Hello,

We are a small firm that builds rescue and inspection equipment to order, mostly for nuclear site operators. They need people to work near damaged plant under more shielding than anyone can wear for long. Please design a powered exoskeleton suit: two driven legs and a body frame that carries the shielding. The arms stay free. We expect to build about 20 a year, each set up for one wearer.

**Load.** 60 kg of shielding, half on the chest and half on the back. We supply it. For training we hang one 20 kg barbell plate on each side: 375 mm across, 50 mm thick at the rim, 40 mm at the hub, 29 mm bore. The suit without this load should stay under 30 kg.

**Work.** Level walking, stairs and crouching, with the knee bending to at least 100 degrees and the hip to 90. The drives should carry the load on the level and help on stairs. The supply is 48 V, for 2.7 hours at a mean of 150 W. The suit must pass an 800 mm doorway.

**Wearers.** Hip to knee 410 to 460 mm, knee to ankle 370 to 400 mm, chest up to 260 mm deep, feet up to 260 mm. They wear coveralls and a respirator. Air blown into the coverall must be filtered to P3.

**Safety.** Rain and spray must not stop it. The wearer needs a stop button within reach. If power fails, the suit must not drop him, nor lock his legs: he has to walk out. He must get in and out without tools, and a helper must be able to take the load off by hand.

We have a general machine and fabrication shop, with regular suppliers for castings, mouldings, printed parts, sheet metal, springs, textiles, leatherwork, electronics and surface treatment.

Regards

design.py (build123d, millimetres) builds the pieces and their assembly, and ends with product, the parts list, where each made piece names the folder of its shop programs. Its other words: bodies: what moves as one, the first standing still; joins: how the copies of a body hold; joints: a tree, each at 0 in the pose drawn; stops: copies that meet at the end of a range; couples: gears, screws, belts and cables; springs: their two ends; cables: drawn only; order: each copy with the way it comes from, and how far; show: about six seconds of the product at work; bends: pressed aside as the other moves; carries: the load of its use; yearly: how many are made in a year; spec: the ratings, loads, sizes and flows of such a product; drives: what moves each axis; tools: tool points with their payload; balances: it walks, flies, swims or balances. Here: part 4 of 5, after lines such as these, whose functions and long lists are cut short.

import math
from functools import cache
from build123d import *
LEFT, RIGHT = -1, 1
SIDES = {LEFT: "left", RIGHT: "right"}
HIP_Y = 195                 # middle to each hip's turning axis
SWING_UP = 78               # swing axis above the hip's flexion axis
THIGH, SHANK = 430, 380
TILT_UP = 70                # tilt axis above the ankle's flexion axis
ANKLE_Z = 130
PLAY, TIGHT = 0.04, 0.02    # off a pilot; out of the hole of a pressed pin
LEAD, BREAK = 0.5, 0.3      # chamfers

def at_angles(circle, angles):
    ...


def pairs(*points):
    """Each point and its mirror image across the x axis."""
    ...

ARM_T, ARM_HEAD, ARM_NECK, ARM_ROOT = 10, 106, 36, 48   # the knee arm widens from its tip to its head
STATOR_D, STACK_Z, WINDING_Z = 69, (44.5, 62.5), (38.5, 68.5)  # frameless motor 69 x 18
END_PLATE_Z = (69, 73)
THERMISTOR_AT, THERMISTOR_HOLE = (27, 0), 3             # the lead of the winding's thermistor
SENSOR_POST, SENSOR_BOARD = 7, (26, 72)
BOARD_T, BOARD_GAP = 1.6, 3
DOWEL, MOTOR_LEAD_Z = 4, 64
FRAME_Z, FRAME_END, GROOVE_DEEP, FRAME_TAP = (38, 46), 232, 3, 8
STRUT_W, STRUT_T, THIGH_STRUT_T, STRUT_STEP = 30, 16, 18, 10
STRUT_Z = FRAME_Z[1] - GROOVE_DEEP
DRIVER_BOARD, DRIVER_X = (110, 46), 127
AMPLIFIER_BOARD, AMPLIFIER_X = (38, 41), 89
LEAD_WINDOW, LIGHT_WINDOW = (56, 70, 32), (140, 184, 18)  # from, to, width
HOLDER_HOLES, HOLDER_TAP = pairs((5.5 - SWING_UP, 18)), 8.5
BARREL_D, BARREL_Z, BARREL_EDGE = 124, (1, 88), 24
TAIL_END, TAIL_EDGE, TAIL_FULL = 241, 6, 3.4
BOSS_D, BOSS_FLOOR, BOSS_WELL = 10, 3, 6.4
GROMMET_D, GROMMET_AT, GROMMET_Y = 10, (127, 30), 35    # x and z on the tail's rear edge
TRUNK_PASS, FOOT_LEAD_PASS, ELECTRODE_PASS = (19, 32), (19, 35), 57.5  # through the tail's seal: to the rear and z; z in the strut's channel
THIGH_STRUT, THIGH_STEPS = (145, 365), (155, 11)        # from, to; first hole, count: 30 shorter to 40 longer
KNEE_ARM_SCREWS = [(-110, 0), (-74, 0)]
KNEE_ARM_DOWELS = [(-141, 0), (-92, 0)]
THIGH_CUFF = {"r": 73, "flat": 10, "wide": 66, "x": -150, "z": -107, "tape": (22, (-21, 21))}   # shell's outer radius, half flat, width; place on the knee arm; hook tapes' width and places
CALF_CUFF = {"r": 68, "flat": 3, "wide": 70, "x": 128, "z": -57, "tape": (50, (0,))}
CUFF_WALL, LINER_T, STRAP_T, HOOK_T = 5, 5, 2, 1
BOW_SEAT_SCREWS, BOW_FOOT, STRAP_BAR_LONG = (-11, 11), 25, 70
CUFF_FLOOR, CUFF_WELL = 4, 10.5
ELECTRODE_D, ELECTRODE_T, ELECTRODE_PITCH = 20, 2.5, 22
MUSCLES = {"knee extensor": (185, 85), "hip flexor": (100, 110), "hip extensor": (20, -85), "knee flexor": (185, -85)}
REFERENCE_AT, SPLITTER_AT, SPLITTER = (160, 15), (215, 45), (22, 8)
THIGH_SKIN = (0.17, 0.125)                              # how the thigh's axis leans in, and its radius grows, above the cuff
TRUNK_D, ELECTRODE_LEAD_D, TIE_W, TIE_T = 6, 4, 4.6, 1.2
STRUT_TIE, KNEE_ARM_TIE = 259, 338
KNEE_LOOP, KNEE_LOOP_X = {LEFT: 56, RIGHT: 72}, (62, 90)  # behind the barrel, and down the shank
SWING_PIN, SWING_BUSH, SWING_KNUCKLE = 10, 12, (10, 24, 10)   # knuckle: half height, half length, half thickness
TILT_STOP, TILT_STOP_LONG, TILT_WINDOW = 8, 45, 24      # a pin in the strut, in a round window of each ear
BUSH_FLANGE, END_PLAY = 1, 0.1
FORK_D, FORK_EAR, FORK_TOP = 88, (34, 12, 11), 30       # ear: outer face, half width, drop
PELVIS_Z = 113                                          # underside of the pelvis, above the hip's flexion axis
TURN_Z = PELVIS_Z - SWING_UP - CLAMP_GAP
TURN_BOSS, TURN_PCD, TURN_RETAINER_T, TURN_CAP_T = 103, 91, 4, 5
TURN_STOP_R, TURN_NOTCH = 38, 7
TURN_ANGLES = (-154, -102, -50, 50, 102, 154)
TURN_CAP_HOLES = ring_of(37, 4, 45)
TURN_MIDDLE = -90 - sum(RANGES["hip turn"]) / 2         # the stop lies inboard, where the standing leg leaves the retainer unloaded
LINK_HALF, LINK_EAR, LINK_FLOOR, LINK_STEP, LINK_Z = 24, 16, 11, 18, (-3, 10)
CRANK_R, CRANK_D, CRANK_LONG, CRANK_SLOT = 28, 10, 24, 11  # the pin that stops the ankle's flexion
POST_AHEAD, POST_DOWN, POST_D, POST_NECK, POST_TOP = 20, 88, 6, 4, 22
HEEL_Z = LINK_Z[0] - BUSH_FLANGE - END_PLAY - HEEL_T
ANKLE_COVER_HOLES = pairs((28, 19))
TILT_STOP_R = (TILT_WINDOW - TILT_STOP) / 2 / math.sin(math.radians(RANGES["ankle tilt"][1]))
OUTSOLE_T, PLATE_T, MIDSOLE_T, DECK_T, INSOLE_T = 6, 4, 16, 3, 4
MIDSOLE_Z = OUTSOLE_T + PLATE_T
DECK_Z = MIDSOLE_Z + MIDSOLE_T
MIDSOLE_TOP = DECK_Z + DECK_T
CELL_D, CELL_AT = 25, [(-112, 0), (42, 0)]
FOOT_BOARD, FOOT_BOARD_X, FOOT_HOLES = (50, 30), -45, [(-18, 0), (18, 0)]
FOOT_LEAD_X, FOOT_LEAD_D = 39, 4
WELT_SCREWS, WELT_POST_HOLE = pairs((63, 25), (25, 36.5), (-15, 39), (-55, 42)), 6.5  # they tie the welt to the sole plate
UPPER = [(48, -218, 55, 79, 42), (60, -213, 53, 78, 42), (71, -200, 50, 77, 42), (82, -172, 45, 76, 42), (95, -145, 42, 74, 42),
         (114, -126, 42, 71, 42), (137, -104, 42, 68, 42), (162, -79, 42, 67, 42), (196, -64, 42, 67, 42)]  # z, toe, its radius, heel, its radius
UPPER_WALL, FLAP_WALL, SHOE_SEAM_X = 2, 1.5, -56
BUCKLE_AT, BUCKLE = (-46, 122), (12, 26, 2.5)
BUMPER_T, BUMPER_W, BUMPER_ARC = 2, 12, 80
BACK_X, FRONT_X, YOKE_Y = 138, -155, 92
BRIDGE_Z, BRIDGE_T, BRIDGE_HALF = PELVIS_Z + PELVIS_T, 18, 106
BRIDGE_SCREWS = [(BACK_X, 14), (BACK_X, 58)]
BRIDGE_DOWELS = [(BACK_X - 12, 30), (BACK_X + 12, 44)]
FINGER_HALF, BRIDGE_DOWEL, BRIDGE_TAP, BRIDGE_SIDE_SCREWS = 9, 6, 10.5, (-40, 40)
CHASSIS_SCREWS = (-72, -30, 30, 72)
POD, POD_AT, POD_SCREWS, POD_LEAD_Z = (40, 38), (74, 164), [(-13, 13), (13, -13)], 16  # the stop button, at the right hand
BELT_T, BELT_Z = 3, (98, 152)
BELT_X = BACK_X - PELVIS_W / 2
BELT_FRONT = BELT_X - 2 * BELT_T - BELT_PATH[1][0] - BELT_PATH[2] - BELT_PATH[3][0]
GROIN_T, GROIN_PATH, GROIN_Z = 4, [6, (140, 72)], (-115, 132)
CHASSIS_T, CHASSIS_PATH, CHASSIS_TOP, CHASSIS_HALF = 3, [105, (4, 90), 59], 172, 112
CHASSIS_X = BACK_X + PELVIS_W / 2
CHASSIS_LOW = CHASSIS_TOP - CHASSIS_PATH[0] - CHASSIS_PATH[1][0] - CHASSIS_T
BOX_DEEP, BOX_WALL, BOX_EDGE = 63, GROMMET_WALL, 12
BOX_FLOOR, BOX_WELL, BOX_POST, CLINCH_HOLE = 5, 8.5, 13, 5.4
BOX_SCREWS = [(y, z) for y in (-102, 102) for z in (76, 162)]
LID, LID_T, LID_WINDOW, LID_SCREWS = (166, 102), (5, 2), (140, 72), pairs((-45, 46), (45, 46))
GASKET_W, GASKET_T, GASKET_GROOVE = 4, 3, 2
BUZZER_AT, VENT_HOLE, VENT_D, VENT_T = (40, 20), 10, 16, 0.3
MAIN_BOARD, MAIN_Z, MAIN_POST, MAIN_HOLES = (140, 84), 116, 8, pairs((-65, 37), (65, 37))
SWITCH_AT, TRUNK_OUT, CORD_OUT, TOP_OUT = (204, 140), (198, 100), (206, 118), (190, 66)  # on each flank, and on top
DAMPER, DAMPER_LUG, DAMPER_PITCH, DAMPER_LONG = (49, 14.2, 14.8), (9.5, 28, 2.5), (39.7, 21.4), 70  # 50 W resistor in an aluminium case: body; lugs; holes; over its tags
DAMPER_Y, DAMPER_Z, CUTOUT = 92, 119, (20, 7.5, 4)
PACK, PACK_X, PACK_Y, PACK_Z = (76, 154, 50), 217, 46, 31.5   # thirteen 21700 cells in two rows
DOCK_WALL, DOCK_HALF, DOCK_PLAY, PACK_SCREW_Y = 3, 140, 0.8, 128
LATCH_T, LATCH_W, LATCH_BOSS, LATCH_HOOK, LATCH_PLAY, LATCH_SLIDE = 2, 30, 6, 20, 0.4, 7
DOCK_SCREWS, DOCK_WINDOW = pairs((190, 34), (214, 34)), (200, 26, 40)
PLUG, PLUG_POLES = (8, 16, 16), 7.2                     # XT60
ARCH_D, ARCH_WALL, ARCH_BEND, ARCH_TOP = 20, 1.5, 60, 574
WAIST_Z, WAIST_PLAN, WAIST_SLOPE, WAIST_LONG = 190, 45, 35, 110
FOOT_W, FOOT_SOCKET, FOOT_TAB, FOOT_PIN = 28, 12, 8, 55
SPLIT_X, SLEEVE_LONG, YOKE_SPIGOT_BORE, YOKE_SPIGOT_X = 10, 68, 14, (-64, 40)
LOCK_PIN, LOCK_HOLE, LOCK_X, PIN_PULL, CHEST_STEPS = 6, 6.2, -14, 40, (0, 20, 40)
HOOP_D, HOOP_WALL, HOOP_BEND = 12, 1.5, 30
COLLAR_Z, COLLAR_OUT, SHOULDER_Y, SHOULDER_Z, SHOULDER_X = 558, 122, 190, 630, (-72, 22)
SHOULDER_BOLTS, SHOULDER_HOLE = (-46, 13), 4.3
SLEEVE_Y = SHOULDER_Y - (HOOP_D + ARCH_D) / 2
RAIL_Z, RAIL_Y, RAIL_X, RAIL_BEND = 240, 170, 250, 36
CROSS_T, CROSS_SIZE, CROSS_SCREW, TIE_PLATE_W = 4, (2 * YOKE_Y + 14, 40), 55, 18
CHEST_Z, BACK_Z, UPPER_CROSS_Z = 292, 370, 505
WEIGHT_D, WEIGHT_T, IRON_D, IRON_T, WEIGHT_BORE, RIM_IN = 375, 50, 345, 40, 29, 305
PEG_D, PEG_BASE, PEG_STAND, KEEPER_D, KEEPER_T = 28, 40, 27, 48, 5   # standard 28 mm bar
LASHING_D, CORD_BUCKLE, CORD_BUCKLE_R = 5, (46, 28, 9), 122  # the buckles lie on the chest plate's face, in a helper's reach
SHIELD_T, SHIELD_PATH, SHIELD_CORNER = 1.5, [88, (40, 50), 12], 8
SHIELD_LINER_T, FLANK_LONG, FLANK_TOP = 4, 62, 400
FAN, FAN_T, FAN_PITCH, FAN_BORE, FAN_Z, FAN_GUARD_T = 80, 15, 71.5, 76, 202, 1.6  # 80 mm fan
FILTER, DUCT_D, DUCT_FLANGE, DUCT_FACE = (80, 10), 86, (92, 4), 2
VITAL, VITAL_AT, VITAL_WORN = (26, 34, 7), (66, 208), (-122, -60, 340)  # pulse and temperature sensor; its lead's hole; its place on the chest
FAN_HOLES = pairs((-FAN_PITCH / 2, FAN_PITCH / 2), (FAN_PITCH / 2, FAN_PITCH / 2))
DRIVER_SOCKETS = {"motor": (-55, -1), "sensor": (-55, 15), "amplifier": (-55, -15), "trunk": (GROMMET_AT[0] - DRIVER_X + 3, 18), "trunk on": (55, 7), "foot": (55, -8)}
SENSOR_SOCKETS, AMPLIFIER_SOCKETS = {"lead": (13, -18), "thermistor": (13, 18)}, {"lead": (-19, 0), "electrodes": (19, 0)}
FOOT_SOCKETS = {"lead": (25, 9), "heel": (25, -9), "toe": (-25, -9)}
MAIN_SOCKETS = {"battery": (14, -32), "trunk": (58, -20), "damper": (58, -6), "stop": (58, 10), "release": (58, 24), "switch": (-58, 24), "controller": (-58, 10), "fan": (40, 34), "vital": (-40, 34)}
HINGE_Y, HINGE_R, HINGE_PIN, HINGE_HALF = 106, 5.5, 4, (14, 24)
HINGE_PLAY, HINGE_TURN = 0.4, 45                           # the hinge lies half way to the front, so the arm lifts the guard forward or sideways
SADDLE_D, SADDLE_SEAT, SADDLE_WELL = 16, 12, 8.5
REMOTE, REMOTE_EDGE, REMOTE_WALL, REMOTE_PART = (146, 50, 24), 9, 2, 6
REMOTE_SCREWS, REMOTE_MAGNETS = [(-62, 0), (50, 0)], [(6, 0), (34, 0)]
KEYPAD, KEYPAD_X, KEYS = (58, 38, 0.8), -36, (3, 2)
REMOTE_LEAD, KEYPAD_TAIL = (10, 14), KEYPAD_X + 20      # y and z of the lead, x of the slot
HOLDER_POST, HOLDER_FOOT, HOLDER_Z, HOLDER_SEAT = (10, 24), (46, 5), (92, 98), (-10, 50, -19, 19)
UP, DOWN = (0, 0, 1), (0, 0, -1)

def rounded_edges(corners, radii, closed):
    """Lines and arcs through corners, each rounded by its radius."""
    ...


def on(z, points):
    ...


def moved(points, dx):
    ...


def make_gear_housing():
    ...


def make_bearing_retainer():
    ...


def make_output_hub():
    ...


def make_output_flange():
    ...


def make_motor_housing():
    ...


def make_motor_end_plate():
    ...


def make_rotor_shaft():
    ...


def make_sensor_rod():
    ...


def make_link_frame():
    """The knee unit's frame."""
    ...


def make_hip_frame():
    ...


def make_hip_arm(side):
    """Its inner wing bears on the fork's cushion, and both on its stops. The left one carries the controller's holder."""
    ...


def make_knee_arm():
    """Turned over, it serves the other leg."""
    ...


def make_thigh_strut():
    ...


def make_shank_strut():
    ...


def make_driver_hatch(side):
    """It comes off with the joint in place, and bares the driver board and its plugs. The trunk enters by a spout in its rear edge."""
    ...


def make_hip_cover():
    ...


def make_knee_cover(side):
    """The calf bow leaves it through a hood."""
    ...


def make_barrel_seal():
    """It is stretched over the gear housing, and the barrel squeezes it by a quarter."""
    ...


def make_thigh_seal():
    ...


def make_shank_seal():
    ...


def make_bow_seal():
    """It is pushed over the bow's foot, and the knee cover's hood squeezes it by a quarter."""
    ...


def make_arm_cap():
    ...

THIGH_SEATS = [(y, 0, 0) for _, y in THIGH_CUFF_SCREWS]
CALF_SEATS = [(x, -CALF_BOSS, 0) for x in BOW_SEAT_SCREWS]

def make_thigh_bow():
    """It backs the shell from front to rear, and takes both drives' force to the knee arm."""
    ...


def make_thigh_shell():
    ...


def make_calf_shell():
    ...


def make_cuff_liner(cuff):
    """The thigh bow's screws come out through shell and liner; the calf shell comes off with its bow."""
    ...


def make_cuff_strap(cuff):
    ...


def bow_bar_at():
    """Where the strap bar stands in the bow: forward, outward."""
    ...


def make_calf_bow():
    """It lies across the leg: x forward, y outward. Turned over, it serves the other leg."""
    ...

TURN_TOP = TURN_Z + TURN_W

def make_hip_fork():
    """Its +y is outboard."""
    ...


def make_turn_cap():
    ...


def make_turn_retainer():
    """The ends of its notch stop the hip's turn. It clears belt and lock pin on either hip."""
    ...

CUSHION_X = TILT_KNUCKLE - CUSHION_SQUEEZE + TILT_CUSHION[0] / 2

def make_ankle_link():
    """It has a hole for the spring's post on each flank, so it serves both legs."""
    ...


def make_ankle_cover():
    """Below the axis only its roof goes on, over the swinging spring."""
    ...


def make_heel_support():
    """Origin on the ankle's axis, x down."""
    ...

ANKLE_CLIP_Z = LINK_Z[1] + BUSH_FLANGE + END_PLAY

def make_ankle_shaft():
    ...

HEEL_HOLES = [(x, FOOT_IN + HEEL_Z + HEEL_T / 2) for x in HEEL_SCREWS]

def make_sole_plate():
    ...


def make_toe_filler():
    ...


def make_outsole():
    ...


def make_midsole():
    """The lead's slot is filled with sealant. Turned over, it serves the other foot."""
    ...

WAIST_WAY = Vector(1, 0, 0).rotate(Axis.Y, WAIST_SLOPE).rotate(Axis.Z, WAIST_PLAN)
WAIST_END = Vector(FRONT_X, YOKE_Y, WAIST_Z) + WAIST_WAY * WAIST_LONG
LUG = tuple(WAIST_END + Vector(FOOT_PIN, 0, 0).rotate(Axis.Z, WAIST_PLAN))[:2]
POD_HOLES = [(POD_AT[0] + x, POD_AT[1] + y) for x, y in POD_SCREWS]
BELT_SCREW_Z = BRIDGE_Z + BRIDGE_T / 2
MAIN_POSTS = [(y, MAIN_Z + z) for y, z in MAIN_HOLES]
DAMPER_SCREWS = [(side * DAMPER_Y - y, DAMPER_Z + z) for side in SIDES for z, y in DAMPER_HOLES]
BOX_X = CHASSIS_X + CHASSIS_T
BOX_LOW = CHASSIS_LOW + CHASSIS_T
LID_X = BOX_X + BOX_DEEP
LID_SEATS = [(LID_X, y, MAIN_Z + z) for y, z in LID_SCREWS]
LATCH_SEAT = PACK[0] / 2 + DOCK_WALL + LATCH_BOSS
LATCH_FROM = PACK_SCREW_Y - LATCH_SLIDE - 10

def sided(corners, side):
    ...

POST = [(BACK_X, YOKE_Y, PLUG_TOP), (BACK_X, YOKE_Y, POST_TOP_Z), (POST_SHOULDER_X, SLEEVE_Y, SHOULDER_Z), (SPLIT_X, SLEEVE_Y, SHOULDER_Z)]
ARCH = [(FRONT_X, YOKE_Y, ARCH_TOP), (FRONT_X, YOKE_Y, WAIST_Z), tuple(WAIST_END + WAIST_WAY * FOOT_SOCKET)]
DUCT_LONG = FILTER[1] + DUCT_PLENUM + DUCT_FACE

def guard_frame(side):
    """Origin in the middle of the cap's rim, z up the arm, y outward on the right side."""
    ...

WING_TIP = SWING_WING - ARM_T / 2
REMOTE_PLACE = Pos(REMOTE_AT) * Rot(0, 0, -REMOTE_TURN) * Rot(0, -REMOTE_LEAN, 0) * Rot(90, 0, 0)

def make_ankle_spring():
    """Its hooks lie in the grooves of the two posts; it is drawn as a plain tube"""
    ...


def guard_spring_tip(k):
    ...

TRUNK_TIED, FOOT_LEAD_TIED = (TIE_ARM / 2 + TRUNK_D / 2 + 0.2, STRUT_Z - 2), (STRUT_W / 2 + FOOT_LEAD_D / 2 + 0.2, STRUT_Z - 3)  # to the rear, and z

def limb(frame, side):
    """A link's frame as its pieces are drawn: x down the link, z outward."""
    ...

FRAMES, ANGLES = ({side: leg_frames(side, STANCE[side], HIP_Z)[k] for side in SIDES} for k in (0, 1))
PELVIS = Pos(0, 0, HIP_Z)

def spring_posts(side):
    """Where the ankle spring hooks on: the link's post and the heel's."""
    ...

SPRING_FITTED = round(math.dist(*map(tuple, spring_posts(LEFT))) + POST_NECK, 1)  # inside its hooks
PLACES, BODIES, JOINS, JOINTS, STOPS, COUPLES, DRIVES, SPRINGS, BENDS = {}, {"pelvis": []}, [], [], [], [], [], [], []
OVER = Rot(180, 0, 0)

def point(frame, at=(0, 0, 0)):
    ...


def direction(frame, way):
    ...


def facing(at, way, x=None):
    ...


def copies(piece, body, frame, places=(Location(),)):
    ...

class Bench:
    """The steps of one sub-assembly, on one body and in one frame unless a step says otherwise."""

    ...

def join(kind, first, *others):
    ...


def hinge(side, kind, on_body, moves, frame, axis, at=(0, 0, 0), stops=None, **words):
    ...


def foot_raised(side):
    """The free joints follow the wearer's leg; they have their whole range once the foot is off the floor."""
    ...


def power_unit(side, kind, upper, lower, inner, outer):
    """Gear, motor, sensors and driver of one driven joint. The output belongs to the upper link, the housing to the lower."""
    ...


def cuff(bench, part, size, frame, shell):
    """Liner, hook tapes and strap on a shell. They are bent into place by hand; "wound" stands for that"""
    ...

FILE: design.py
def shoe(side, body, f):
    bench = Bench(f"{SIDES[side]} shoe", body, f["shoe"])
    flat = OVER if side == LEFT else Location()
    plate = bench.put("Sole plate", None, Pos(0, 0, OUTSOLE_T + PLATE_T / 2) * flat)
    heel = Bench(f"{SIDES[side]} heel", body, limb(f["heel"], side))
    support = heel.put("Heel support", None, Pos(0, 0, HEEL_Z))
    heel.put("Ankle shaft", DOWN, join=("press", support))
    crank = heel.put("Ankle stop pin", UP, Pos(-CRANK_R, 0, HEEL_Z), join=("press", support))
    heel.put("Long spring post", UP, Pos(POST_DOWN, side * POST_AHEAD, 0), join=("press", support))
    bench.fit(heel, UP)
    bench.screw("Button screw M5x16, thread lock", [(x, side * y, OUTSOLE_T) for x, y in HEEL_HOLES], DOWN)
    outsole = bench.put("Outsole", DOWN, Pos(0, 0, OUTSOLE_T / 2) * flat, join=("glue", plate))
    filler = bench.put("Toe filler", UP, join=("glue", outsole))
    bench.put("Load cell", UP, [Pos(*at, MIDSOLE_Z) for at in CELL_AT], join=("glue", plate))
    screws = moved(FOOT_HOLES, FOOT_BOARD_X)
    bench.screw("Board spacer", on(MIDSOLE_Z, screws), UP)
    bench.put("Foot board", UP, Pos(FOOT_BOARD_X, 0, MIDSOLE_Z + BOARD_GAP))
    bench.screw("Button screw M3x8, thread lock", on(MIDSOLE_Z + BOARD_GAP + BOARD_T, screws), UP)
    bench.screw("Welt post", on(MIDSOLE_Z, WELT_SCREWS), UP)
    midsole = bench.put("Midsole", UP, Pos(0, 0, MIDSOLE_Z + MIDSOLE_T / 2) * flat, travel=40)
    welt = bench.put("Welt", UP, travel=40)
    bench.screw("Button screw M3x8, thread lock", on(MIDSOLE_TOP, WELT_SCREWS), UP)
    deck = bench.put("Foot plate", UP, travel=40)
    join("glue", midsole, plate, filler, welt, deck)
    bench.put("Insole", UP, Pos(0, 0, MIDSOLE_TOP), join=("glue", deck), travel=40)
    top = Bench(f"{SIDES[side]} upper", body, f["shoe"])
    upper = top.put("Shoe upper")
    tongue = top.put("Shoe tongue", (1, 0, 0.8), travel=90)
    vamp = top.put("Shoe vamp", (-1, 0, 0), travel=90)
    join("sew", vamp, upper, tongue)
    _, toe, _, back, _ = UPPER[0]
    top.put("Toe bumper", (-1, 0, 0), Pos(toe - BUMPER_T, 0, MIDSOLE_TOP + 1) * Rot(0, 0, -90), join=("glue", vamp))
    top.put("Heel bumper", (1, 0, 0), Pos(back + BUMPER_T, 0, MIDSOLE_TOP + 1) * Rot(0, 0, 90), join=("glue", upper))
    top.put("Toe cap", (-1, 0, 1), join=("sew", vamp))
    flap = top.put("Instep flap", (-1, 0, 1), join=("sew", upper))  # it shuts the throat: one end is sewn, the other runs through its loop and hooks back
    for way in (1, -1):
        top.put("Strap loop", (0, way, 0), facing((BUCKLE_AT[0], way * (UPPER[-1][2] + FLAP_WALL), BUCKLE_AT[1]), (0, way, 0), (1, 0, 0)), join=("sew", flap), travel=6)
    bench.fit(top, UP, travel=220)
    join("sew", welt, upper, vamp)
    return bench, crank


def ankle(side, body, foot, f):
    frame = limb(f["ankle"], side)
    bench, crank = shoe(side, foot, f)
    aside = Bench(f"{SIDES[side]} ankle", body, frame)
    link = aside.put("Ankle link")
    for z, way in zip(LINK_Z, (DOWN, UP)):
        aside.screw("Bush 12", [(TILT_UP, 0, z)], way, join=("press", link))
    aside.put("Spring post", UP, Pos(TILT_UP, side * POST_AHEAD, 0), join=("press", link))
    cushion = aside.put("Tilt cushion", UP, Pos(CUSHION_X, 0, 0), join=("glue", link))
    bench.fit(aside, UP, frame, 40)
    bench.put("E-clip 9", (1, 0, 0), Pos(0, 0, ANKLE_CLIP_Z) * Rot(0, 0, 180), frame=limb(f["heel"], side), travel=25)
    top, low = spring_posts(side)
    way = (low - top).normalized()
    start = (top + low) / 2 - way * (SPRING_FITTED / 2)
    spring = bench.put("Ankle spring", UP, frame.inverse() * facing(start, way), body=body, frame=frame, travel=20)
    SPRINGS.append({"copy": spring, "from": [body, list(start)], "to": [foot, list(start + way * SPRING_FITTED)]})
    bench.put("Ankle cover", UP, body=body, frame=frame, travel=40)
    bench.screw("Button screw M3x10, thread lock", on(LINK_Z[1] + BOSS_FLOOR, ANKLE_COVER_HOLES), UP, body=body, frame=frame)
    hinge(side, "ankle", body, foot, f["heel"], (0, 1, 0), stops=[crank, link], holds_by="load", after=foot_raised(side))  # floor and foot move it
    return bench, link, cushion


def on_thigh(side, x, angle):
    """In the thigh's frame: on the wearer's skin, with x down the leg and z out of it."""
    above = THIGH + THIGH_CUFF["x"] - x
    r, out = THIGH_CUFF["r"] - CUFF_WALL - LINER_T + THIGH_SKIN[1] * above, Vector(0, 0, 1).rotate(Axis.X, -side * angle)
    return facing((x, (r + THIGH_CUFF["flat"]) * out.Y, STRUT_Z + THIGH_CUFF["z"] - THIGH_SKIN[0] * above + r * out.Z), out, (1, 0, 0))


def leg(side):
    f, name = FRAMES[side], SIDES[side]
    hip_link, thigh, shank_link, ankle_link, foot = (f"{name} {link}" for link in ("hip arm", "thigh", "shank", "ankle link", "foot"))
    at = {link: limb(f[link], side) for link in ("hip arm", "thigh", "knee arm", "shank", "ankle")}
    upper, hip_arm, thigh_strut = power_unit(side, "hip", hip_link, thigh, at["hip arm"], at["thigh"])
    lower, knee_arm, shank_strut = power_unit(side, "knee", thigh, shank_link, at["knee arm"], at["shank"])
    bow = f"Calf bow-{len(PLACES['Calf bow'])}"

    calf = at["shank"] * facing((CALF_CUFF["x"], side * CALF_CUFF["r"], CALF_CUFF["z"]), (side, 0, 0), UP)
    shell = lower.put("Calf shell", (0, 1, 0), frame=calf, travel=12)
    lower.screw("Button screw M5x12, thread lock", [(x, y + CUFF_FLOOR, z) for x, y, z in CALF_SEATS], (0, 1, 0), frame=calf, travel=25)
    cuff(lower, "Calf", CALF_CUFF, calf, shell)
    bar = bow_bar_at()
    lower.put("Strap bar", (-1, 0, 0), facing((CALF_CUFF["x"] - STRAP_BAR_LONG / 2, side * bar[0], bar[1]), (1, 0, 0)), join=("press", bow), travel=45)
    tilt_x = SHANK - TILT_UP
    for way in (1, -1):
        lower.screw("Bush 8", [(tilt_x, way * (STRUT_W / 2 - PLAY), STRUT_Z + STRUT_T / 2)], (0, way, 0), join=("press", shank_strut))

    for way in (1, -1):
        upper.screw("Bush 10", [(-SWING_UP, way * SWING_KNUCKLE[1], -ARM_T / 2)], (0, way, 0), body=hip_link, frame=at["hip arm"], join=("press", hip_arm))
    upper.put("Dowel 4x20", DOWN, [Pos(x + THIGH, y, STRUT_Z - ARM_T) for x, y in KNEE_ARM_DOWELS], join=("press", thigh_strut))
    upper.fit(lower, DOWN, travel=120)
    upper.screw("Cap screw M6x20, thread lock", on(-ARM_T, KNEE_ARM_SCREWS), DOWN, frame=at["knee arm"], travel=30)
    band = at["knee arm"] * facing((THIGH_CUFF["x"], 0, THIGH_CUFF["z"] + THIGH_CUFF["r"]), (1, 0, 0), (0, -1, 0))
    back = upper.put("Thigh bow", (0, 1, 0), frame=band, travel=12)
    upper.screw("Button screw M5x30, thread lock", THIGH_SEATS, (0, 1, 0), frame=band, travel=45)
    cuff(upper, "Thigh", THIGH_CUFF, band, upper.put("Thigh shell", (0, 1, 0), frame=band, join=("glue", back), travel=90))
    for piece, place in (*(("Electrode pair", place) for place in MUSCLES.values()), ("Electrode", REFERENCE_AT), ("Lead splitter", SPLITTER_AT)):
        upper.put(piece, UP, frame=at["thigh"] * on_thigh(side, *place), travel=10)  # they are worn under the coverall, on free leads
    rear = lambda x: facing((x, 0, 0), (-side, 0, 0), (0, -side, 0))
    upper.put("Short cable tie", None, rear(STRUT_TIE), join=("tie", thigh_strut), in_place="tied")
    upper.put("Long cable tie", None, rear(KNEE_ARM_TIE), join=("tie", knee_arm), in_place="tied")
    upper.put("Cable tie", None, rear(STRUT_TIE), body=shank_link, frame=at["shank"], join=("tie", shank_strut), in_place="tied")

    boot, link, cushion = ankle(side, ankle_link, foot, f)
    upper.fit(boot, (1, 0, 0), at["ankle"], 60)
    upper.screw("Clevis pin 8", [(0, side * LINK_HALF, 0)], (0, side, 0), body=ankle_link, frame=at["ankle"])
    upper.put("E-clip 6", UP, facing((0, -side * (LINK_HALF + END_PLAY), 0), (0, -side, 0), DOWN), body=ankle_link, frame=at["ankle"], travel=20)
    stop = upper.put("Tilt stop pin", (0, side, 0), facing((tilt_x - TILT_STOP_R, -TILT_STOP_LONG / 2, STRUT_Z + STRUT_T / 2), (0, 1, 0)), body=shank_link, frame=at["shank"],
                     join=("press", shank_strut), travel=60)
    hinge(side, "ankle tilt", shank_link, ankle_link, f["ankle"], (side, 0, 0), stops=[link, stop], holds_by="load", after=foot_raised(side))
    BENDS.append([cushion, shank_strut])
    return upper, hip_arm


def pelvis_arm(side):
    """One arm of the pelvis with the hip's turning bearing and fork."""
    name, fork_body = SIDES[side], f"{SIDES[side]} hip fork"
    axis = PELVIS * Pos(0, side * HIP_Y, SWING_UP)
    turning = dict(body=fork_body, frame=FRAMES[side]["fork"] * Rot(0, 0, 180 * (side == LEFT)))
    bench = Bench(f"{name} pelvis arm", "pelvis", axis)
    arm = bench.put(f"Pelvis arm {name}", None, Pos(0, 0, PELVIS_Z), frame=PELVIS)
    inner, _ = bench.bearing("Turn bearing", DOWN, Pos(0, 0, TURN_Z), (fork_body, None), ("pelvis", arm))
    clocked = Pos(0, 0, TURN_Z - TURN_RETAINER_T) * Rot(0, 0, side * TURN_MIDDLE)
    retainer = bench.put("Turn retainer", DOWN, clocked)
    bench.screw("Sunk screw M4x12, thread lock", on(0, at_angles(TURN_PCD, TURN_ANGLES)), DOWN, frame=axis * clocked)
    aside = Bench(fork_body, **turning)
    fork = aside.put("Hip fork")
    pin = aside.put("Dowel 6x14", UP, Pos(0, -TURN_STOP_R, TURN_Z - LEAD - 14), join=("press", fork))
    bench.fit(aside, DOWN)
    join("press", inner, fork)
    bench.put("Turn cap", UP, **turning)
    bench.screw("Sunk screw M5x16, thread lock", on(TURN_TOP + TURN_CAP_T, TURN_CAP_HOLES), UP, **turning)
    cushion = bench.put("Swing cushion", DOWN, join=("glue", fork), **turning)
    bench.put("Dowel 6x25", UP, [Pos(x, side * y, BRIDGE_Z - 12.5) for x, y in BRIDGE_DOWELS], frame=PELVIS, join=("press", arm))
    if side == RIGHT:
        pod = Bench("stop pod", "pelvis", PELVIS * Pos(*POD_AT, BRIDGE_Z))
        shell = pod.put("Stop pod")
        pod.inserts(on(0, POD_SCREWS), DOWN, shell)
        pod.screw("Emergency stop button", [(0, 0, POD[1])], UP)
        pod.screw("Stop button nut", [(0, 0, POD[1] - BOX_WALL)], DOWN)
        pod.screw("Cord grommet", [(POD[0] / 2, 0, POD_LEAD_Z)], (1, 0, 0), join=("snap", shell))
        bench.fit(pod, UP, PELVIS)
        bench.screw("Button screw M4x25, thread lock", on(PELVIS_Z, POD_HOLES), DOWN, frame=PELVIS)
    hinge(side, "hip turn", "pelvis", fork_body, FRAMES[side]["fork"], (0, 0, -side), stops=[pin, retainer])
    return bench, fork, cushion


REARWARD, FORWARD = (1, 0, 0), (-1, 0, 0)
MAIN_AT = facing((BOX_X + MAIN_POST - CHASSIS_T, 0, MAIN_Z), REARWARD, (0, 1, 0))
DOCK_AT = Pos(PACK_X, 0, PACK_Z)


def back_pack(suit):
    box = Bench("control chassis", "pelvis", PELVIS)
    chassis = box.put("Control chassis", None, facing((CHASSIS_X, 0, CHASSIS_TOP), (0, -1, 0), DOWN))
    box.put("Standoff M3", FORWARD, [facing((CHASSIS_X, *at), REARWARD) for at in MAIN_POSTS], join=("press", chassis))
    box.screw("Clinch nut M4", [(CHASSIS_X, *at) for at in BOX_SCREWS], FORWARD, join=("press", chassis))
    for side in SIDES:  # each is bedded in heat paste, and carries its cut-out
        at = facing((BOX_X, side * DAMPER_Y, DAMPER_Z), REARWARD, UP)
        resistor = box.put("Damping resistor", REARWARD, at)
        box.put("Thermal cut-out", REARWARD, at * Pos(0, 0, DAMPER[2]), join=("glue", resistor))
    box.screw("Cap screw M3x5, thread lock", [(BOX_X + DAMPER_LUG[2], *at) for at in DAMPER_SCREWS], REARWARD)
    dock = Bench("battery dock", "pelvis", PELVIS * DOCK_AT)
    tray = dock.put("Battery dock")
    dock.inserts(on(CHASSIS_LOW - PACK_Z, moved(DOCK_SCREWS, -PACK_X)), UP, tray)
    dock.inserts([(LATCH_SEAT, side * PACK_SCREW_Y, 0) for side in SIDES], REARWARD, tray)
    for side in SIDES:
        dock.put("Battery plug", (0, side, 0), Pos(0, side * PACK_Y, 0), join=("glue", tray))
    box.fit(dock, DOWN)
    box.screw("Button screw M4x8, thread lock", on(BOX_LOW, DOCK_SCREWS), UP)
    suit.fit(box, REARWARD)
    suit.screw("Button screw M5x12, thread lock", [(BOX_X, y, BELT_SCREW_Z) for y in CHASSIS_SCREWS], REARWARD)
    suit.put("Main board", REARWARD, MAIN_AT)
    suit.screw("Button screw M3x6, thread lock", on(BOARD_T, MAIN_HOLES), UP, frame=PELVIS * MAIN_AT)
    hood = Bench("control cover", "pelvis", PELVIS)
    cover = hood.put("Control cover")
    hood.inserts(LID_SEATS, REARWARD, cover)
    for side, switch in ((LEFT, "Power switch"), (RIGHT, "Release switch")):
        out = (0, side, 0)
        hood.put(switch, out, facing((SWITCH_AT[0], side * CHASSIS_HALF, SWITCH_AT[1]), out, (1, 0, 0)), join=("snap", cover), travel=30)
        for grommet, (x, z) in (("Trunk grommet", TRUNK_OUT), ("Cord grommet", CORD_OUT)):
            hood.screw(grommet, [(x, side * CHASSIS_HALF, z)], out, join=("snap", cover))
    hood.screw("Lead grommet", on(CHASSIS_TOP, pairs(TOP_OUT)), UP, join=("snap", cover))
    suit.fit(hood, REARWARD)
    join("glue", cover, chassis)
    suit.screw("Button screw M4x10, thread lock", [(BOX_X + BOX_FLOOR, *at) for at in BOX_SCREWS], REARWARD)
    lid = Bench("control lid", "pelvis", PELVIS * facing((LID_X, 0, MAIN_Z), REARWARD, (0, 1, 0)))
    panel = lid.put("Control lid")
    lid.put("Lid gasket", DOWN, Pos(0, 0, GASKET_GROOVE - GASKET_T), join=("glue", panel))
    lid.put("Sound vent", DOWN, Pos(*BUZZER_AT, LID_T[0] - LID_T[1]), join=("glue", panel))
    suit.fit(lid, REARWARD)
    suit.screw("Button screw M4x10, thread lock", on(LID_T[0], LID_SCREWS), UP, frame=lid.frame)
    for side in SIDES:
        suit.put("Battery pack", (0, side, 0), DOCK_AT * Pos(0, side * PACK_Y, 0) * (OVER if side == LEFT else Location()))
        suit.put("Battery keeper", REARWARD, DOCK_AT * facing((LATCH_SEAT + LATCH_T, side * LATCH_FROM, 0), (0, 0, side), (0, side, 0)), travel=40)
        suit.screw("Thumb screw", [(PACK_X + LATCH_SEAT + LATCH_T, side * PACK_SCREW_Y, PACK_Z)], REARWARD)


def across(x, toward):
    """The frame of a belt or shield whose outer face stands at x, with the wearer toward +x or -x."""
    return Pos(x, 0, 0) * Rot(0, 0, -90 * toward)


PLATE_X = {1: FRONT_X + ARCH_D / 2, -1: BACK_X - ARCH_D / 2}  # keyed by the way to the wearer
PEG_Z = {1: CHEST_Z, -1: BACK_Z}
CHEST = "chest frame"
LASHING_X = PLATE_X[1] - PEG_STAND - IRON_T / 2 - WEIGHT_T / 2 - 3
CORD_ANGLES = (74, 100, 202, -43)


def shielded(frame, toward, tubes):
    """Cross plates on a pair of tubes; then peg, shield and liner."""
    x, inward, part = PLATE_X[toward], (toward, 0, 0), "Chest" if toward > 0 else "Back"
    for piece, z in (("Cross plate", PEG_Z[toward]), ("Tie plate", UPPER_CROSS_Z)):
        join("weld", frame.put(piece, inward, facing((x, 0, z), inward, (0, 1, 0)), travel=20), *tubes)
    face = x + toward * CROSS_T
    frame.put("Weight peg", (-toward, 0, 0), facing((x, 0, PEG_Z[toward]), (-toward, 0, 0)))
    frame.screw("Button screw M8x20, thread lock", [(face, 0, PEG_Z[toward])], inward)
    shield = frame.put(f"{part} shield", inward, across(face, toward), travel=250)
    frame.screw("Button screw M4x6, thread lock", [(face + toward * SHIELD_T, y, z) for y in (-CROSS_SCREW, CROSS_SCREW) for z in (PEG_Z[toward], UPPER_CROSS_Z)], inward)
    frame.put(f"{part} liner", inward, across(face + toward * SHIELD_T, toward), join=("glue", shield), travel=40)
    return face


def back_frame():
    """Titanium, TIG welded in one jig with the chest frame."""
    frame = Bench("back frame", "pelvis", PELVIS)
    posts, rails = [], []
    for side in SIDES:
        half = Bench(f"{SIDES[side]} back frame", "pelvis", PELVIS)
        posts.append(half.put(f"Yoke post {SIDES[side]}"))
        weld = ("weld", posts[-1])
        half.put("Yoke plug", DOWN, Pos(BACK_X, side * YOKE_Y, BRIDGE_Z + BRIDGE_T), join=weld)
        half.put("Yoke spigot", FORWARD, facing((0, side * SLEEVE_Y, SHOULDER_Z), REARWARD, UP), join=weld, travel=40)
        rails.append(half.put("Back rail", (0, side, 0), Pos(0, 0, RAIL_Z) * (OVER if side == LEFT else Location()), join=weld))
        frame.fit(half, (0, side, 0))
    join("weld", *rails)
    face = shielded(frame, -1, posts)
    frame.screw("Shield grommet", [(face, -VITAL_AT[0], VITAL_AT[1])], REARWARD, join=("snap", "Back shield-1"), travel=20)
    frame.screw("Clinch nut M4", [(face - SHIELD_T, y, FAN_Z + z) for y, z in FAN_HOLES], FORWARD, join=("press", "Back shield-1"), travel=20)
    fan = facing((face + DUCT_FLANGE[1], 0, FAN_Z), FORWARD, (0, 1, 0))
    duct = Bench("fan duct", "pelvis", PELVIS * fan)
    shell = duct.put("Fan duct")
    duct.put("Duct pad", UP, Pos(0, 0, DUCT_LONG), join=("glue", shell))
    duct.put("Air filter", DOWN)
    frame.fit(duct, REARWARD, travel=40)
    frame.put("Cooling fan", REARWARD, fan * Pos(0, 0, -FAN_T), travel=60)
    frame.put("Fan guard", REARWARD, fan * Pos(0, 0, -FAN_T - FAN_GUARD_T), travel=60)
    frame.screw("Button screw M4x25, thread lock", [point(fan, (*at, -FAN_T - FAN_GUARD_T)) for at in FAN_HOLES], REARWARD)
    return frame, posts


def chest_frame():
    """With its shield and both arm guards it comes off to the front, by hand."""
    frame = Bench(CHEST, CHEST, PELVIS)
    arches, sleeves, feet, collars = {}, {}, {}, []
    for side in SIDES:
        half = Bench(f"{SIDES[side]} {CHEST}", CHEST, PELVIS)
        arches[side] = half.put(f"Yoke arch {SIDES[side]}")
        level, weld = Vector(1, 0, 0).rotate(Axis.Z, side * WAIST_PLAN), ("weld", arches[side])
        feet[side] = half.put("Yoke foot", sided([WAIST_WAY], side)[0], facing(sided([WAIST_END], side)[0], level.cross(Vector(UP)), level), join=weld, travel=30)
        collars.append(half.put(f"Collar tube {SIDES[side]}", (0, side, 0), join=weld))
        sleeves[side] = half.put("Shoulder sleeve", (0, -side, 0), facing((0, side * SLEEVE_Y, SHOULDER_Z), REARWARD, UP), join=("weld", collars[-1]), travel=30)
        frame.fit(half, (0, side, 0))
        if side == LEFT:
            coupling = frame.put("Collar sleeve", (0, 1, 0), facing((FRONT_X, 0, COLLAR_Z), (0, 1, 0)))
    join("weld", coupling, *collars)
    shielded(frame, 1, arches.values())
    for side in SIDES:
        frame.screw("Tube plug", sided(ARCH[:1], side), UP, join=("press", arches[side]), travel=20)
        shoulder(frame, side)
    return frame, sleeves, feet


def shoulder(bench, side):
    name, frame = SIDES[side], PELVIS * guard_frame(side)
    body, pivot = f"{name} arm guard", frame * Rot(0, 0, side * HINGE_TURN) * Pos(0, side * HINGE_Y, 0)
    cap = bench.put(f"Shoulder cap {name}", UP, guard_frame(side), travel=80)
    bench.screw("Button screw M4x25", [(x, side * SHOULDER_Y, SHOULDER_Z + SADDLE_SEAT) for x in SHOULDER_BOLTS], UP)
    bench.screw("Lock nut M4", [(x, side * SHOULDER_Y, SHOULDER_Z - HOOP_D / 2) for x in SHOULDER_BOLTS], DOWN, travel=20)
    guard = bench.put(f"Arm guard {name}", DOWN, body=body, frame=frame, travel=80)
    coil = facing((0, 0, 0), (side, 0, 0), (0, side, 0))
    spring = bench.put("Guard spring", (0, side, 0), coil, frame=pivot, travel=20)
    SPRINGS.append({"copy": spring, "from": [CHEST, point(pivot * coil, guard_spring_tip(0))], "to": [body, point(pivot * coil, guard_spring_tip(1))]})
    bench.screw("Clevis pin 4", [(HINGE_HALF[1], 0, 0)], REARWARD, frame=pivot)
    bench.put("E-clip 3.2", (0, side, 0), facing((-HINGE_HALF[1] - LEAD, 0, 0), FORWARD, (0, -side, 0)), frame=pivot, travel=15)
    hinge(side, "guard", CHEST, body, pivot, (side, 0, 0), stops=[guard, cap], holds_by="hand")


def slide(name, at, axis, travel, **words):
    JOINTS.append({"name": name, "type": "slide", "on": "pelvis", "moves": name, "at": point(PELVIS, at), "axis": list(axis), "range": [0, travel], **words})


def hand_controller(suit):
    body, frame = "left hip arm", limb(FRAMES[LEFT]["hip arm"], LEFT)
    stand = Bench("controller holder", body, frame)
    holder = stand.put("Controller holder")
    magnets = [facing((*at, 0), DOWN) for at in REMOTE_MAGNETS]
    fixed = stand.put("Magnet", UP, magnets, frame=frame * REMOTE_PLACE, join=("glue", holder))
    suit.fit(stand, UP, frame, 110)
    suit.screw("Button screw M4x12, thread lock", on(WING_TIP + HOLDER_FOOT[1], HOLDER_HOLES), UP, body=body, frame=frame, travel=90)
    remote = Bench("hand controller", body, frame * REMOTE_PLACE)
    shell = remote.put("Controller shell")
    remote.inserts(on(REMOTE_PART, REMOTE_SCREWS), DOWN, shell)
    remote.screw("Small grommet", [(REMOTE[0] / 2, *REMOTE_LEAD)], (1, 0, 0), join=("snap", shell), travel=12)
    remote.put("Keypad", UP, Pos(KEYPAD_X, 0, REMOTE[2]), join=("glue", shell))
    back = remote.put("Controller back", DOWN)
    remote.screw("Button screw M4x8, thread lock", on(3, REMOTE_SCREWS), DOWN)
    for first, second in zip(fixed, remote.put("Magnet", DOWN, [Pos(*at, 0) for at in REMOTE_MAGNETS], join=("glue", back))):
        join("magnet", second, first)
    suit.fit(remote, UP, remote.frame, 40)

def build():
    suit = Bench("suit", "pelvis", PELVIS)
    suit.put("Pelvis bridge", None, Pos(BACK_X, 0, BRIDGE_Z))
    forks, cushions = {}, {}
    for side in SIDES:
        arm, forks[side], cushions[side] = pelvis_arm(side)
        suit.fit(arm, DOWN)
    suit.screw("Cap screw M8x30, thread lock", on(BRIDGE_Z + BRIDGE_T, pairs(*BRIDGE_SCREWS)), UP)
    back_pack(suit)
    for side in SIDES:
        name, fork = SIDES[side], FRAMES[side]["fork"]
        limbs, hip_arm = leg(side)
        suit.fit(limbs, DOWN, travel=80)
        suit.screw("Clevis pin 10", [(-FORK_EAR[0], 0, 0)], FORWARD, body=f"{name} hip fork", frame=fork, travel=90)
        suit.put("E-clip 8", (0, side, 0), facing((FORK_EAR[0] + END_PLAY, 0, 0), REARWARD, (0, -side, 0)), body=f"{name} hip fork", frame=fork, travel=25)
        # The floor and the wearer's leg set it; on one leg the load lays it on the cushion, which carries the pelvis.
        hinge(side, "hip swing", f"{name} hip fork", f"{name} hip arm", fork, (side, 0, 0), stops=[hip_arm, forks[side]], holds_by="load", after=foot_raised(side))
        BENDS.append([cushions[side], hip_arm])
    hand_controller(suit)

    belt = suit.put("Waist belt", None, across(BELT_X, -1), in_place="wound")  # it is bent into place by hand
    suit.screw("Belt washer", [(BELT_X - BELT_T, y, BELT_SCREW_Z) for y in BRIDGE_SIDE_SCREWS], FORWARD)
    suit.screw("Button screw M5x12, thread lock", [(BELT_X - BELT_T - 1, y, BELT_SCREW_Z) for y in BRIDGE_SIDE_SCREWS], FORWARD)
    suit.put("Lumbar pad", FORWARD, across(BELT_X - BELT_T, -1), join=("glue", belt), travel=20)
    suit.put("Belt fastener", UP, Pos(BELT_FRONT, 0, 0), join=("sew", belt))  # sewn to one end of the belt, it hooks onto the other
    suit.put("Groin flap", FORWARD, across(BELT_FRONT - GROIN_T, 1), join=("sew", belt))  # likewise sewn to one end and hooked to the other

    back, posts = back_frame()
    suit.fit(back, UP, travel=120)
    suit.screw("Cap screw M6x40, thread lock", on(PELVIS_Z, pairs((BACK_X, YOKE_Y))), DOWN)
    suit.put("Vital sensor", FORWARD, facing(VITAL_WORN, FORWARD, (0, 1, 0)), travel=30)  # it is worn on the skin of the chest, on a free lead
    chest, sleeves, feet = chest_frame()
    suit.fit(chest, FORWARD, travel=120)
    pulled = {}
    for side in SIDES:
        for place, piece, at, seat in (("shoulder", "Lock pin 20", (LOCK_X, side * SLEEVE_Y, SHOULDER_Z + ARCH_D / 2), sleeves[side]),
                                       ("waist", "Lock pin 30", (LUG[0], side * LUG[1], BRIDGE_Z + FOOT_TAB), feet[side])):
            name = f"{SIDES[side]} {place} pin"
            pin, = suit.screw(piece, [at], UP, body=name, travel=PIN_PULL)
            pulled[name] = PIN_PULL
            STOPS.append({"joint": name, "at": 0, "between": [pin, seat]})
            slide(name, at, UP, PIN_PULL, comes_out=True)
    slide(CHEST, POST[-1], FORWARD, SPLIT_X - YOKE_SPIGOT_X[0] + 5, comes_out=True, after=pulled)
    STOPS.append({"joint": CHEST, "at": 0, "between": [sleeves[LEFT], posts[0]]})
    for toward, x in PLATE_X.items():
        outward, frame, body = (-toward, 0, 0), facing((x, 0, PEG_Z[toward]), (-toward, 0, 0)), CHEST if toward > 0 else "pelvis"
        middle = frame * Pos(0, 0, PEG_STAND + IRON_T / 2)
        plate = [*copies("Weight plate", body, PELVIS, [middle]), *copies("Weight plate rim", body, PELVIS, [middle])]
        suit.step(plate, None, path=[[-toward * 42, 0, 0], [0, 0, 420]])
        suit.put("Peg keeper", outward, frame * Pos(0, 0, PEG_STAND + IRON_T), body=body, travel=30)
        suit.screw("Release screw", [point(frame, (0, 0, PEG_STAND + IRON_T + KEEPER_T))], outward, body=body)  # a helper frees the load by hand
    buckles = [facing((LASHING_X, CORD_BUCKLE_R * y, CHEST_Z + CORD_BUCKLE_R * z), FORWARD, (0, y, z)) for y, z in at_angles(2, CORD_ANGLES)]
    suit.put("Cord buckle", FORWARD, buckles, body=CHEST, travel=70)
    return suit.steps


ORDER = build()


# ================================================================ cables
# Rails
#   48 V packs: 5 Ah each; battery leads to the main board. Each pack feeds one leg through its own 15 A fuse, so they are never in parallel.
#   48 V drives: for each leg a transistor switch and a monostable relay (normally open, 200 V DC 20 A) in series, and one trunk (4 x 0.75 mm2 and a CAN pair,
#       two 8.5 A contacts a pole) from the main board to the hip's driver board, and on to the knee's. The drivers draw 14 A a leg at most.
#       Nothing bridges either switch. The rail is charged from behind the power switch, through a transistor that the stop button also shuts.
#   12 V, 1 A: the main board's converter, fed from both packs through diodes and the power switch, for fan (0.35 A), buzzer and relay coils; each driver board makes its own for the gates.
#   3.3 V, 0.1 A: a regulator on the main board and on each driver board feeds controller and sensors.
# Loads and inputs
#   Motors: a three-phase bridge on the joint's driver board, 9 A at the gear's rated torque and limited to 21 A at its peak torque; motor lead.
#   Motor encoder (absolute, trimmed and read over SPI), angle potentiometer and winding thermistor: on the sensor board; sensor lead to the driver board.
#   Electrodes: four pairs and a reference a leg; a lead each to the splitter, a shielded lead to the amplifier board, amplifier lead (I2C) to the hip's driver board.
#   Load cells: cell leads to the foot board, foot lead to the knee's driver board.
#   Stop button: one contact drops both relays, the other shuts the transistors; stop lead. A reset by the watchdog does both. The fan runs on.
#   Damping resistors: once the relays have dropped, a transistor that the motors themselves feed lays one across each leg's rail, and the suit sinks slowly.
#       To walk out, the wearer opens the release switch and the joints run free. The cut-outs on the resistors open the same loop at 70 C.
#       At each start the controller times the rails' decay, and refuses to run if a resistor, cut-out or the release switch is open.
#   Buzzer: on the main board; it warns of a flat pack or a hot motor before the drives ease off.
#   Power switch, release switch, cut-outs, fan, vital sensor, hand controller: a lead each to the main board.
#       The fan's lead ends in a three-way JST GH plug and the release switch's in a two-way one, so they can't be swapped.
CABLES = []
BEND_RADIUS = 3.3  # in diameters
PLUG_Z, SMALL_PLUG_Z = FRAME_Z[0] - BOARD_GAP - BOARD_T - 4, FRAME_Z[0] - BOARD_GAP - BOARD_T - 2.5


def laid(body, frame, d, *corners):
    """A stretch that is fixed to one body: straight between its corners, and bent round them."""
    marks = []
    for edge in rounded_edges(corners, [BEND_RADIUS * d] * len(corners), False):
        for t in (0, 1)[bool(marks):]:
            marks.append([body, point(frame, edge @ t), direction(frame, edge % t)])
    return marks


def cable(d, *stretches, finish="black rubber"):
    """It hangs free between its stretches, each (body, frame, corners)."""
    CABLES.append({"d": d, "finish": finish, "through": [mark for body, frame, corners in stretches for mark in laid(body, frame, d, *corners)]})


def driver_socket(name):
    x, y = DRIVER_SOCKETS[name]
    return DRIVER_X + x, -y, PLUG_Z if name in ("motor", "trunk on") else SMALL_PLUG_Z


def foot_socket(name):
    x, y = FOOT_SOCKETS[name]
    return FOOT_BOARD_X + x, y, MIDSOLE_Z + BOARD_GAP + BOARD_T + 2.5


def main_socket(name, side=1):
    y, z = MAIN_SOCKETS[name]
    return BOX_X + MAIN_POST + 7, side * y, MAIN_Z + z


def into_main(name, x, side=1):
    """The last corner and the end of a lead."""
    return [(x, *main_socket(name, side)[1:]), main_socket(name, side)]


def unit_leads(body, frame, kind):
    motor, sensor, amplifier = (driver_socket(name) for name in ("motor", "sensor", "amplifier"))
    top, window = END_PLATE_Z[1] + SENSOR_POST, LEAD_WINDOW[0] + 3
    cable(4, (body, frame, [(STATOR_D / 2 - 1, 0, MOTOR_LEAD_Z), (window - 0.5, 0, MOTOR_LEAD_Z), (window - 0.5, 0, PLUG_Z), motor]))
    cable(3, (body, frame, [(SENSOR_BOARD[0] / 2, -18, top + 3), (36, -15, top + 2), (window + 2, -12, 58), (window + 2, -12, SMALL_PLUG_Z), sensor]))
    x, y = SENSOR_SOCKETS["thermistor"]
    cable(2, (body, frame, [(*THERMISTOR_AT, WINDING_Z[1]), (*THERMISTOR_AT, END_PLATE_Z[1] + 6), (36, y, top + 2.5), (x, y, top + 3)]))
    if kind == "hip":
        z = FRAME_Z[1] + BOARD_GAP + BOARD_T + 2.5
        cable(3, (body, frame, [(AMPLIFIER_X - AMPLIFIER_BOARD[0] / 2, 0, z), (window + 2, 11, z), (window + 2, 12, SMALL_PLUG_Z), amplifier]))


def leg_cables(side):
    name, f, rear = SIDES[side], FRAMES[side], -side
    thigh, shank_link = ((f"{name} {link}", limb(f[link], side)) for link in ("thigh", "shank"))
    foot = (f"{name} foot", f["shoe"])
    unit_leads(*thigh, "hip")
    unit_leads(*shank_link, "knee")
    x, z = GROMMET_AT
    inlet = [(x, rear * (GROMMET_Y + 12), z), (x, rear * 12, z)]
    out, drop = side * (CHASSIS_HALF + 26), CHASSIS_X + 2
    cable(TRUNK_D, ("pelvis", PELVIS, [*reversed(into_main("trunk", TRUNK_OUT[0], side)), (TRUNK_OUT[0], out, TRUNK_OUT[1]), (drop, out, TRUNK_OUT[1] - 22), (drop, out, -40)]),
          (*thigh, [(x + 70, rear * 120, 0), (x + 70, rear * 104, 6)]), (*thigh, inlet))

    def outlet(socket, passes, tied, tie, last):
        """From the driver board, under the frame, through the tail's seal and to a tie."""
        start, y = driver_socket(socket), rear * passes[0]
        return [start, (FRAME_END - 7 - 1.4 * abs(y - start[1]), start[1], 28), (FRAME_END - 7, y, passes[1]), (TAIL_END + 2, y, passes[1]), (tie, rear * tied[0], tied[1]), (last, rear * tied[0], tied[1])]

    loop = rear * (BARREL_D / 2 + KNEE_LOOP[side])
    cable(TRUNK_D, (*thigh, outlet("trunk on", TRUNK_PASS, TRUNK_TIED, STRUT_TIE + 14, KNEE_ARM_TIE + 4)), (*shank_link, [(KNEE_LOOP_X[0], loop, z + 6), (KNEE_LOOP_X[1], loop, z)]), (*shank_link, inlet))
    x, z = FOOT_LEAD_X, DECK_Z - 5
    down = [(x + 21, side * 66, ANKLE_Z + 8), (x + 13, side * 62, ANKLE_Z - 20), (x, side * 62, z), (x, side * 12, z), (2, FOOT_SOCKETS["lead"][1], z), foot_socket("lead")]
    turn = STRUT_TIE + 12
    cable(FOOT_LEAD_D, (*shank_link, [*outlet("foot", FOOT_LEAD_PASS, FOOT_LEAD_TIED, STRUT_TIE - 4, turn), (turn + 8, rear * 40, FOOT_LEAD_TIED[1] + 4)]),
          (f"{name} ankle link", limb(f["ankle"], side), [(-13, rear * 88, 46), (-5, rear * 88, 46)]), (*foot, down))
    for (x, _), way, cell in zip(CELL_AT, (1, -1), ("toe", "heel")):
        cable(2, (*foot, [(x + way * CELL_D / 2, 0, MIDSOLE_Z + 3), (x + way * 25, FOOT_SOCKETS[cell][1], MIDSOLE_Z + 3), foot_socket(cell)]))

    skin = lambda x, angle, up=ELECTRODE_T: tuple((on_thigh(side, x, angle) * Pos(0, 0, up)).position)
    (x, angle), z = SPLITTER_AT, ELECTRODE_PASS
    socket = (AMPLIFIER_X + AMPLIFIER_SOCKETS["electrodes"][0], 0, FRAME_Z[1] + BOARD_GAP + BOARD_T + 2.5)
    cable(ELECTRODE_LEAD_D, (*thigh, [socket, (socket[0] + 8, 0, socket[2]), (THIGH_STRUT[0] - 8, 0, z), (STRUT_TIE + 8, 0, z), (STRUT_TIE + 30, 0, z + 16), (STRUT_TIE + 30, side * 40, z + 8),
                                      skin(x + 22, angle, 44), skin(x, angle, 22), skin(x, angle, SPLITTER[1])]))
    for (end, around), reach in (*((place, ELECTRODE_PITCH / 2) for place in MUSCLES.values()), (REFERENCE_AT, 0)):
        count = 2 + abs(around - angle) // 25
        way = [(x + (end + reach - x) * k / count, angle + (around - angle) * k / count) for k in range(count + 1)]
        points = [*(Vector(skin(*at)) for at in way[:-1]), (on_thigh(side, end, around) * Pos(reach, 0, ELECTRODE_T - 1)).position]  # it snaps onto the stud
        start = points[0] + (points[1] - points[0]).normalized() * SPLITTER[0] / 2
        cable(2, (*thigh, [tuple(at) for at in (start, *points[1:])]), finish="white plastic")


def pack_cables():
    box = ("pelvis", PELVIS)
    for side in SIDES:
        x, y, z = main_socket("battery", side)
        for pole, finish in ((1, "red rubber"), (-1, "black rubber")):
            half, pin = pole * PLUG_POLES / 2, y + side * pole * PLUG_POLES / 2
            cable(3.5, (*box, [(PACK_X + half, side * (PACK_Y - PLUG[1] / 2), PACK_Z), (PACK_X + half, side * (PACK_Y - 18), PACK_Z), (DOCK_WINDOW[0] + 6, pin, PACK_Z + 6),
                               (DOCK_WINDOW[0], pin, z), (x, pin, z)]), finish=finish)
            cable(3.5, (*box, [(PACK_X + half, side * (PACK_Y + y), PACK_Z) for y in (0, PLUG[1] / 2 + 1.5)]), finish="brass")
    (x, y), z = POD_AT, BRIDGE_Z + POD_LEAD_Z
    cable(4, (*box, [(x + 7.9, y, z), (BACK_X, y, z), (CORD_OUT[0], CHASSIS_HALF + 36, CORD_OUT[1]), (CORD_OUT[0], CHASSIS_HALF - 22, CORD_OUT[1]), *into_main("stop", CORD_OUT[0])]))
    for side, switch in ((LEFT, "switch"), (RIGHT, "release")):
        cable(3, (*box, [(SWITCH_AT[0], side * (CHASSIS_HALF - 17), SWITCH_AT[1]), *into_main(switch, SWITCH_AT[0])]))
        x, y, z = main_socket("damper", side)
        tag, top = BOX_X + DAMPER[2] / 2, BOX_X + DAMPER[2] + CUTOUT[2] / 2
        for way in (1, -1):
            end = DAMPER_Z + way * (DAMPER_LONG / 2 - 1)
            cable(2, (*box, [(tag, side * DAMPER_Y, end), (x + 13, side * (DAMPER_Y - 8), end), (x + 13, y + side * 1.5, z + way * 1.5), (x, y + side * 1.5, z + way * 1.5)]), finish="red rubber")
            cable(1.5, (*box, [(top, side * DAMPER_Y + way * 2, DAMPER_Z + CUTOUT[0] / 2), (top, side * DAMPER_Y + way * 2, DAMPER_Z + CUTOUT[0] / 2 + 8),
                               (x + 18 + way, y - side * 1.5, z + way * 1.5), (x, y - side * 1.5, z + way * 1.5)]), finish="white plastic")
    x, y = TOP_OUT
    rise = lambda side: [(x, side * y, CHASSIS_TOP + 15), (x, side * y, CHASSIS_TOP - 22)]
    cable(3, (*box, [(BACK_X - 4, FAN / 2, CHASSIS_TOP + 15), (BACK_X - 4, y - 8, CHASSIS_TOP + 15), *rise(RIGHT), *into_main("fan", x)]))
    face = BACK_X - ARCH_D / 2 - CROSS_T - SHIELD_T - SHIELD_LINER_T
    (u, v, w), hole = VITAL_WORN, (-VITAL_AT[0], VITAL_AT[1])
    worn = [(u - VITAL[2] / 2, v - VITAL[0] / 2, w), (u - VITAL[2] / 2, v - 32, w), (-50, -138, w - 40), (70, -132, hole[1] + 12), (face - 14, *hole)]
    cable(3, (*box, [*worn, (face + 16, *hole), (face + 26, -y, CHASSIS_TOP + 15), *rise(LEFT), *into_main("vital", x)]))
    remote, end = limb(FRAMES[LEFT]["hip arm"], LEFT) * REMOTE_PLACE, -PACK_Y - PACK[1] - 10
    cable(4, (*box, [*reversed(into_main("controller", CORD_OUT[0])), (CORD_OUT[0], 22 - CHASSIS_HALF, CORD_OUT[1]), (CORD_OUT[0], -CHASSIS_HALF - 30, CORD_OUT[1]), (PACK_X - 26, end, 66), (PACK_X - 26, end, -20)]),
          ("pelvis", PELVIS, [(PACK_X - 44, end - 34, -190), (PACK_X - 50, end - 40, -190)]),
          ("left hip arm", remote, [(REMOTE[0] / 2 + 10, *REMOTE_LEAD), (REMOTE_SCREWS[1][0] - 8, *REMOTE_LEAD), (KEYPAD_TAIL, 4, 9.5), (KEYPAD_TAIL, 4, REMOTE[2])]))


def lashings():
    """Cords draw the chest plate against its frame: two to the collar, and a doubled one to each side. A buckle opens each.
    Their loop round the keeper and their knots on the tubes are left out"""
    rim, half = WEIGHT_D / 2 + 3, CORD_BUCKLE[0] / 2
    at = lambda angle, r, deep=0: (LASHING_X + deep, r * math.cos(math.radians(angle)), CHEST_Z + r * math.sin(math.radians(angle)))
    cord = lambda *corners: cable(LASHING_D, (CHEST, PELVIS, corners), finish="black fabric")
    for angle in CORD_ANGLES:
        cord(at(angle, KEEPER_D / 2, 5), at(angle, CORD_BUCKLE_R - half))
    for angle, y in zip(CORD_ANGLES, (52, -38)):
        cord(at(angle, CORD_BUCKLE_R + half), at(angle, rim), at(angle, rim, WEIGHT_T + 6), (FRONT_X, y, COLLAR_Z - HOOP_D / 2))
    for angle, side, along in LASHINGS:
        x, y, z = Vector(FRONT_X, YOKE_Y, WAIST_Z) + WAIST_WAY * along + Vector(0, ARCH_D / 2).rotate(Axis.Z, WAIST_PLAN)
        cord(at(angle, CORD_BUCKLE_R + half), at(angle, rim), at(angle, rim, WEIGHT_T + 6), (x, side * y, z))


LASHINGS = [(199.5, LEFT, 64), (204.5, LEFT, 54), (-40.5, RIGHT, 64), (-45.5, RIGHT, 54)]  # angle on the plate, and place along the waist tube
for leg_side in SIDES:
    leg_cables(leg_side)
pack_cables()
lashings()


def placed(piece, part):
    return [at * part for at in PLACES[piece]]


if __name__ == "__main__":
    assembly = Compound(children=[
        *placed("Gear housing", make_gear_housing()),  # Gear housing
        *placed("Bearing retainer", make_bearing_retainer()),  # Bearing retainer
        *placed("Output hub", make_output_hub()),  # Output hub
        *placed("Output flange", make_output_flange()),  # Output flange
        *placed("Motor housing", make_motor_housing()),  # Motor housing
        *placed("Motor end plate", make_motor_end_plate()),  # Motor end plate
        *placed("Rotor shaft", make_rotor_shaft()),  # Rotor shaft
        *placed("Sensor rod", make_sensor_rod()),  # Sensor rod
        *placed("Link frame", make_link_frame()),  # Link frame
        *placed("Hip frame", make_hip_frame()),  # Hip frame
        *placed("Hip arm left", make_hip_arm(LEFT)),  # Hip arm left
        *placed("Hip arm right", make_hip_arm(RIGHT)),  # Hip arm right
        *placed("Knee arm", make_knee_arm()),  # Knee arm
        *placed("Thigh strut", make_thigh_strut()),  # Thigh strut
        *placed("Shank strut", make_shank_strut()),  # Shank strut
        *placed("Driver hatch left", make_driver_hatch(LEFT)),  # Driver hatch left
        *placed("Driver hatch right", make_driver_hatch(RIGHT)),  # Driver hatch right
        *placed("Hip cover", make_hip_cover()),  # Hip cover
        *placed("Knee cover left", make_knee_cover(LEFT)),  # Knee cover left
        *placed("Knee cover right", make_knee_cover(RIGHT)),  # Knee cover right
        *placed("Arm cap", make_arm_cap()),  # Arm cap
        *placed("Barrel seal", make_barrel_seal()),  # Barrel seal
        *placed("Thigh seal", make_thigh_seal()),  # Thigh seal
        *placed("Shank seal", make_shank_seal()),  # Shank seal
        *placed("Bow seal", make_bow_seal()),  # Bow seal
        *placed("Thigh shell", make_thigh_shell()),  # Thigh shell
        *placed("Calf shell", make_calf_shell()),  # Calf shell
        *placed("Thigh liner", make_cuff_liner(THIGH_CUFF)),  # Thigh liner
        *placed("Calf liner", make_cuff_liner(CALF_CUFF)),  # Calf liner
        *placed("Thigh strap", make_cuff_strap(THIGH_CUFF)),  # Thigh strap
        *placed("Calf strap", make_cuff_strap(CALF_CUFF)),  # Calf strap
        *placed("Calf bow", make_calf_bow()),  # Calf bow
        *placed("Thigh bow", make_thigh_bow()),  # Thigh bow
        *placed("Hip fork", make_hip_fork()),  # Hip fork
        *placed("Turn cap", make_turn_cap()),  # Turn cap
        *placed("Turn retainer", make_turn_retainer()),  # Turn retainer
        *placed("Ankle link", make_ankle_link()),  # Ankle link
        *placed("Ankle cover", make_ankle_cover()),  # Ankle cover
        *placed("Heel support", make_heel_support()),  # Heel support
        *placed("Ankle shaft", make_ankle_shaft()),  # Ankle shaft
        *placed("Ankle spring", make_ankle_spring()),  # Ankle spring
        *placed("Sole plate", make_sole_plate()),  # Sole plate
        *placed("Outsole", make_outsole()),  # Outsole
        *placed("Midsole", make_midsole()),  # Midsole
        *placed("Toe filler", make_toe_filler()),  # Toe filler
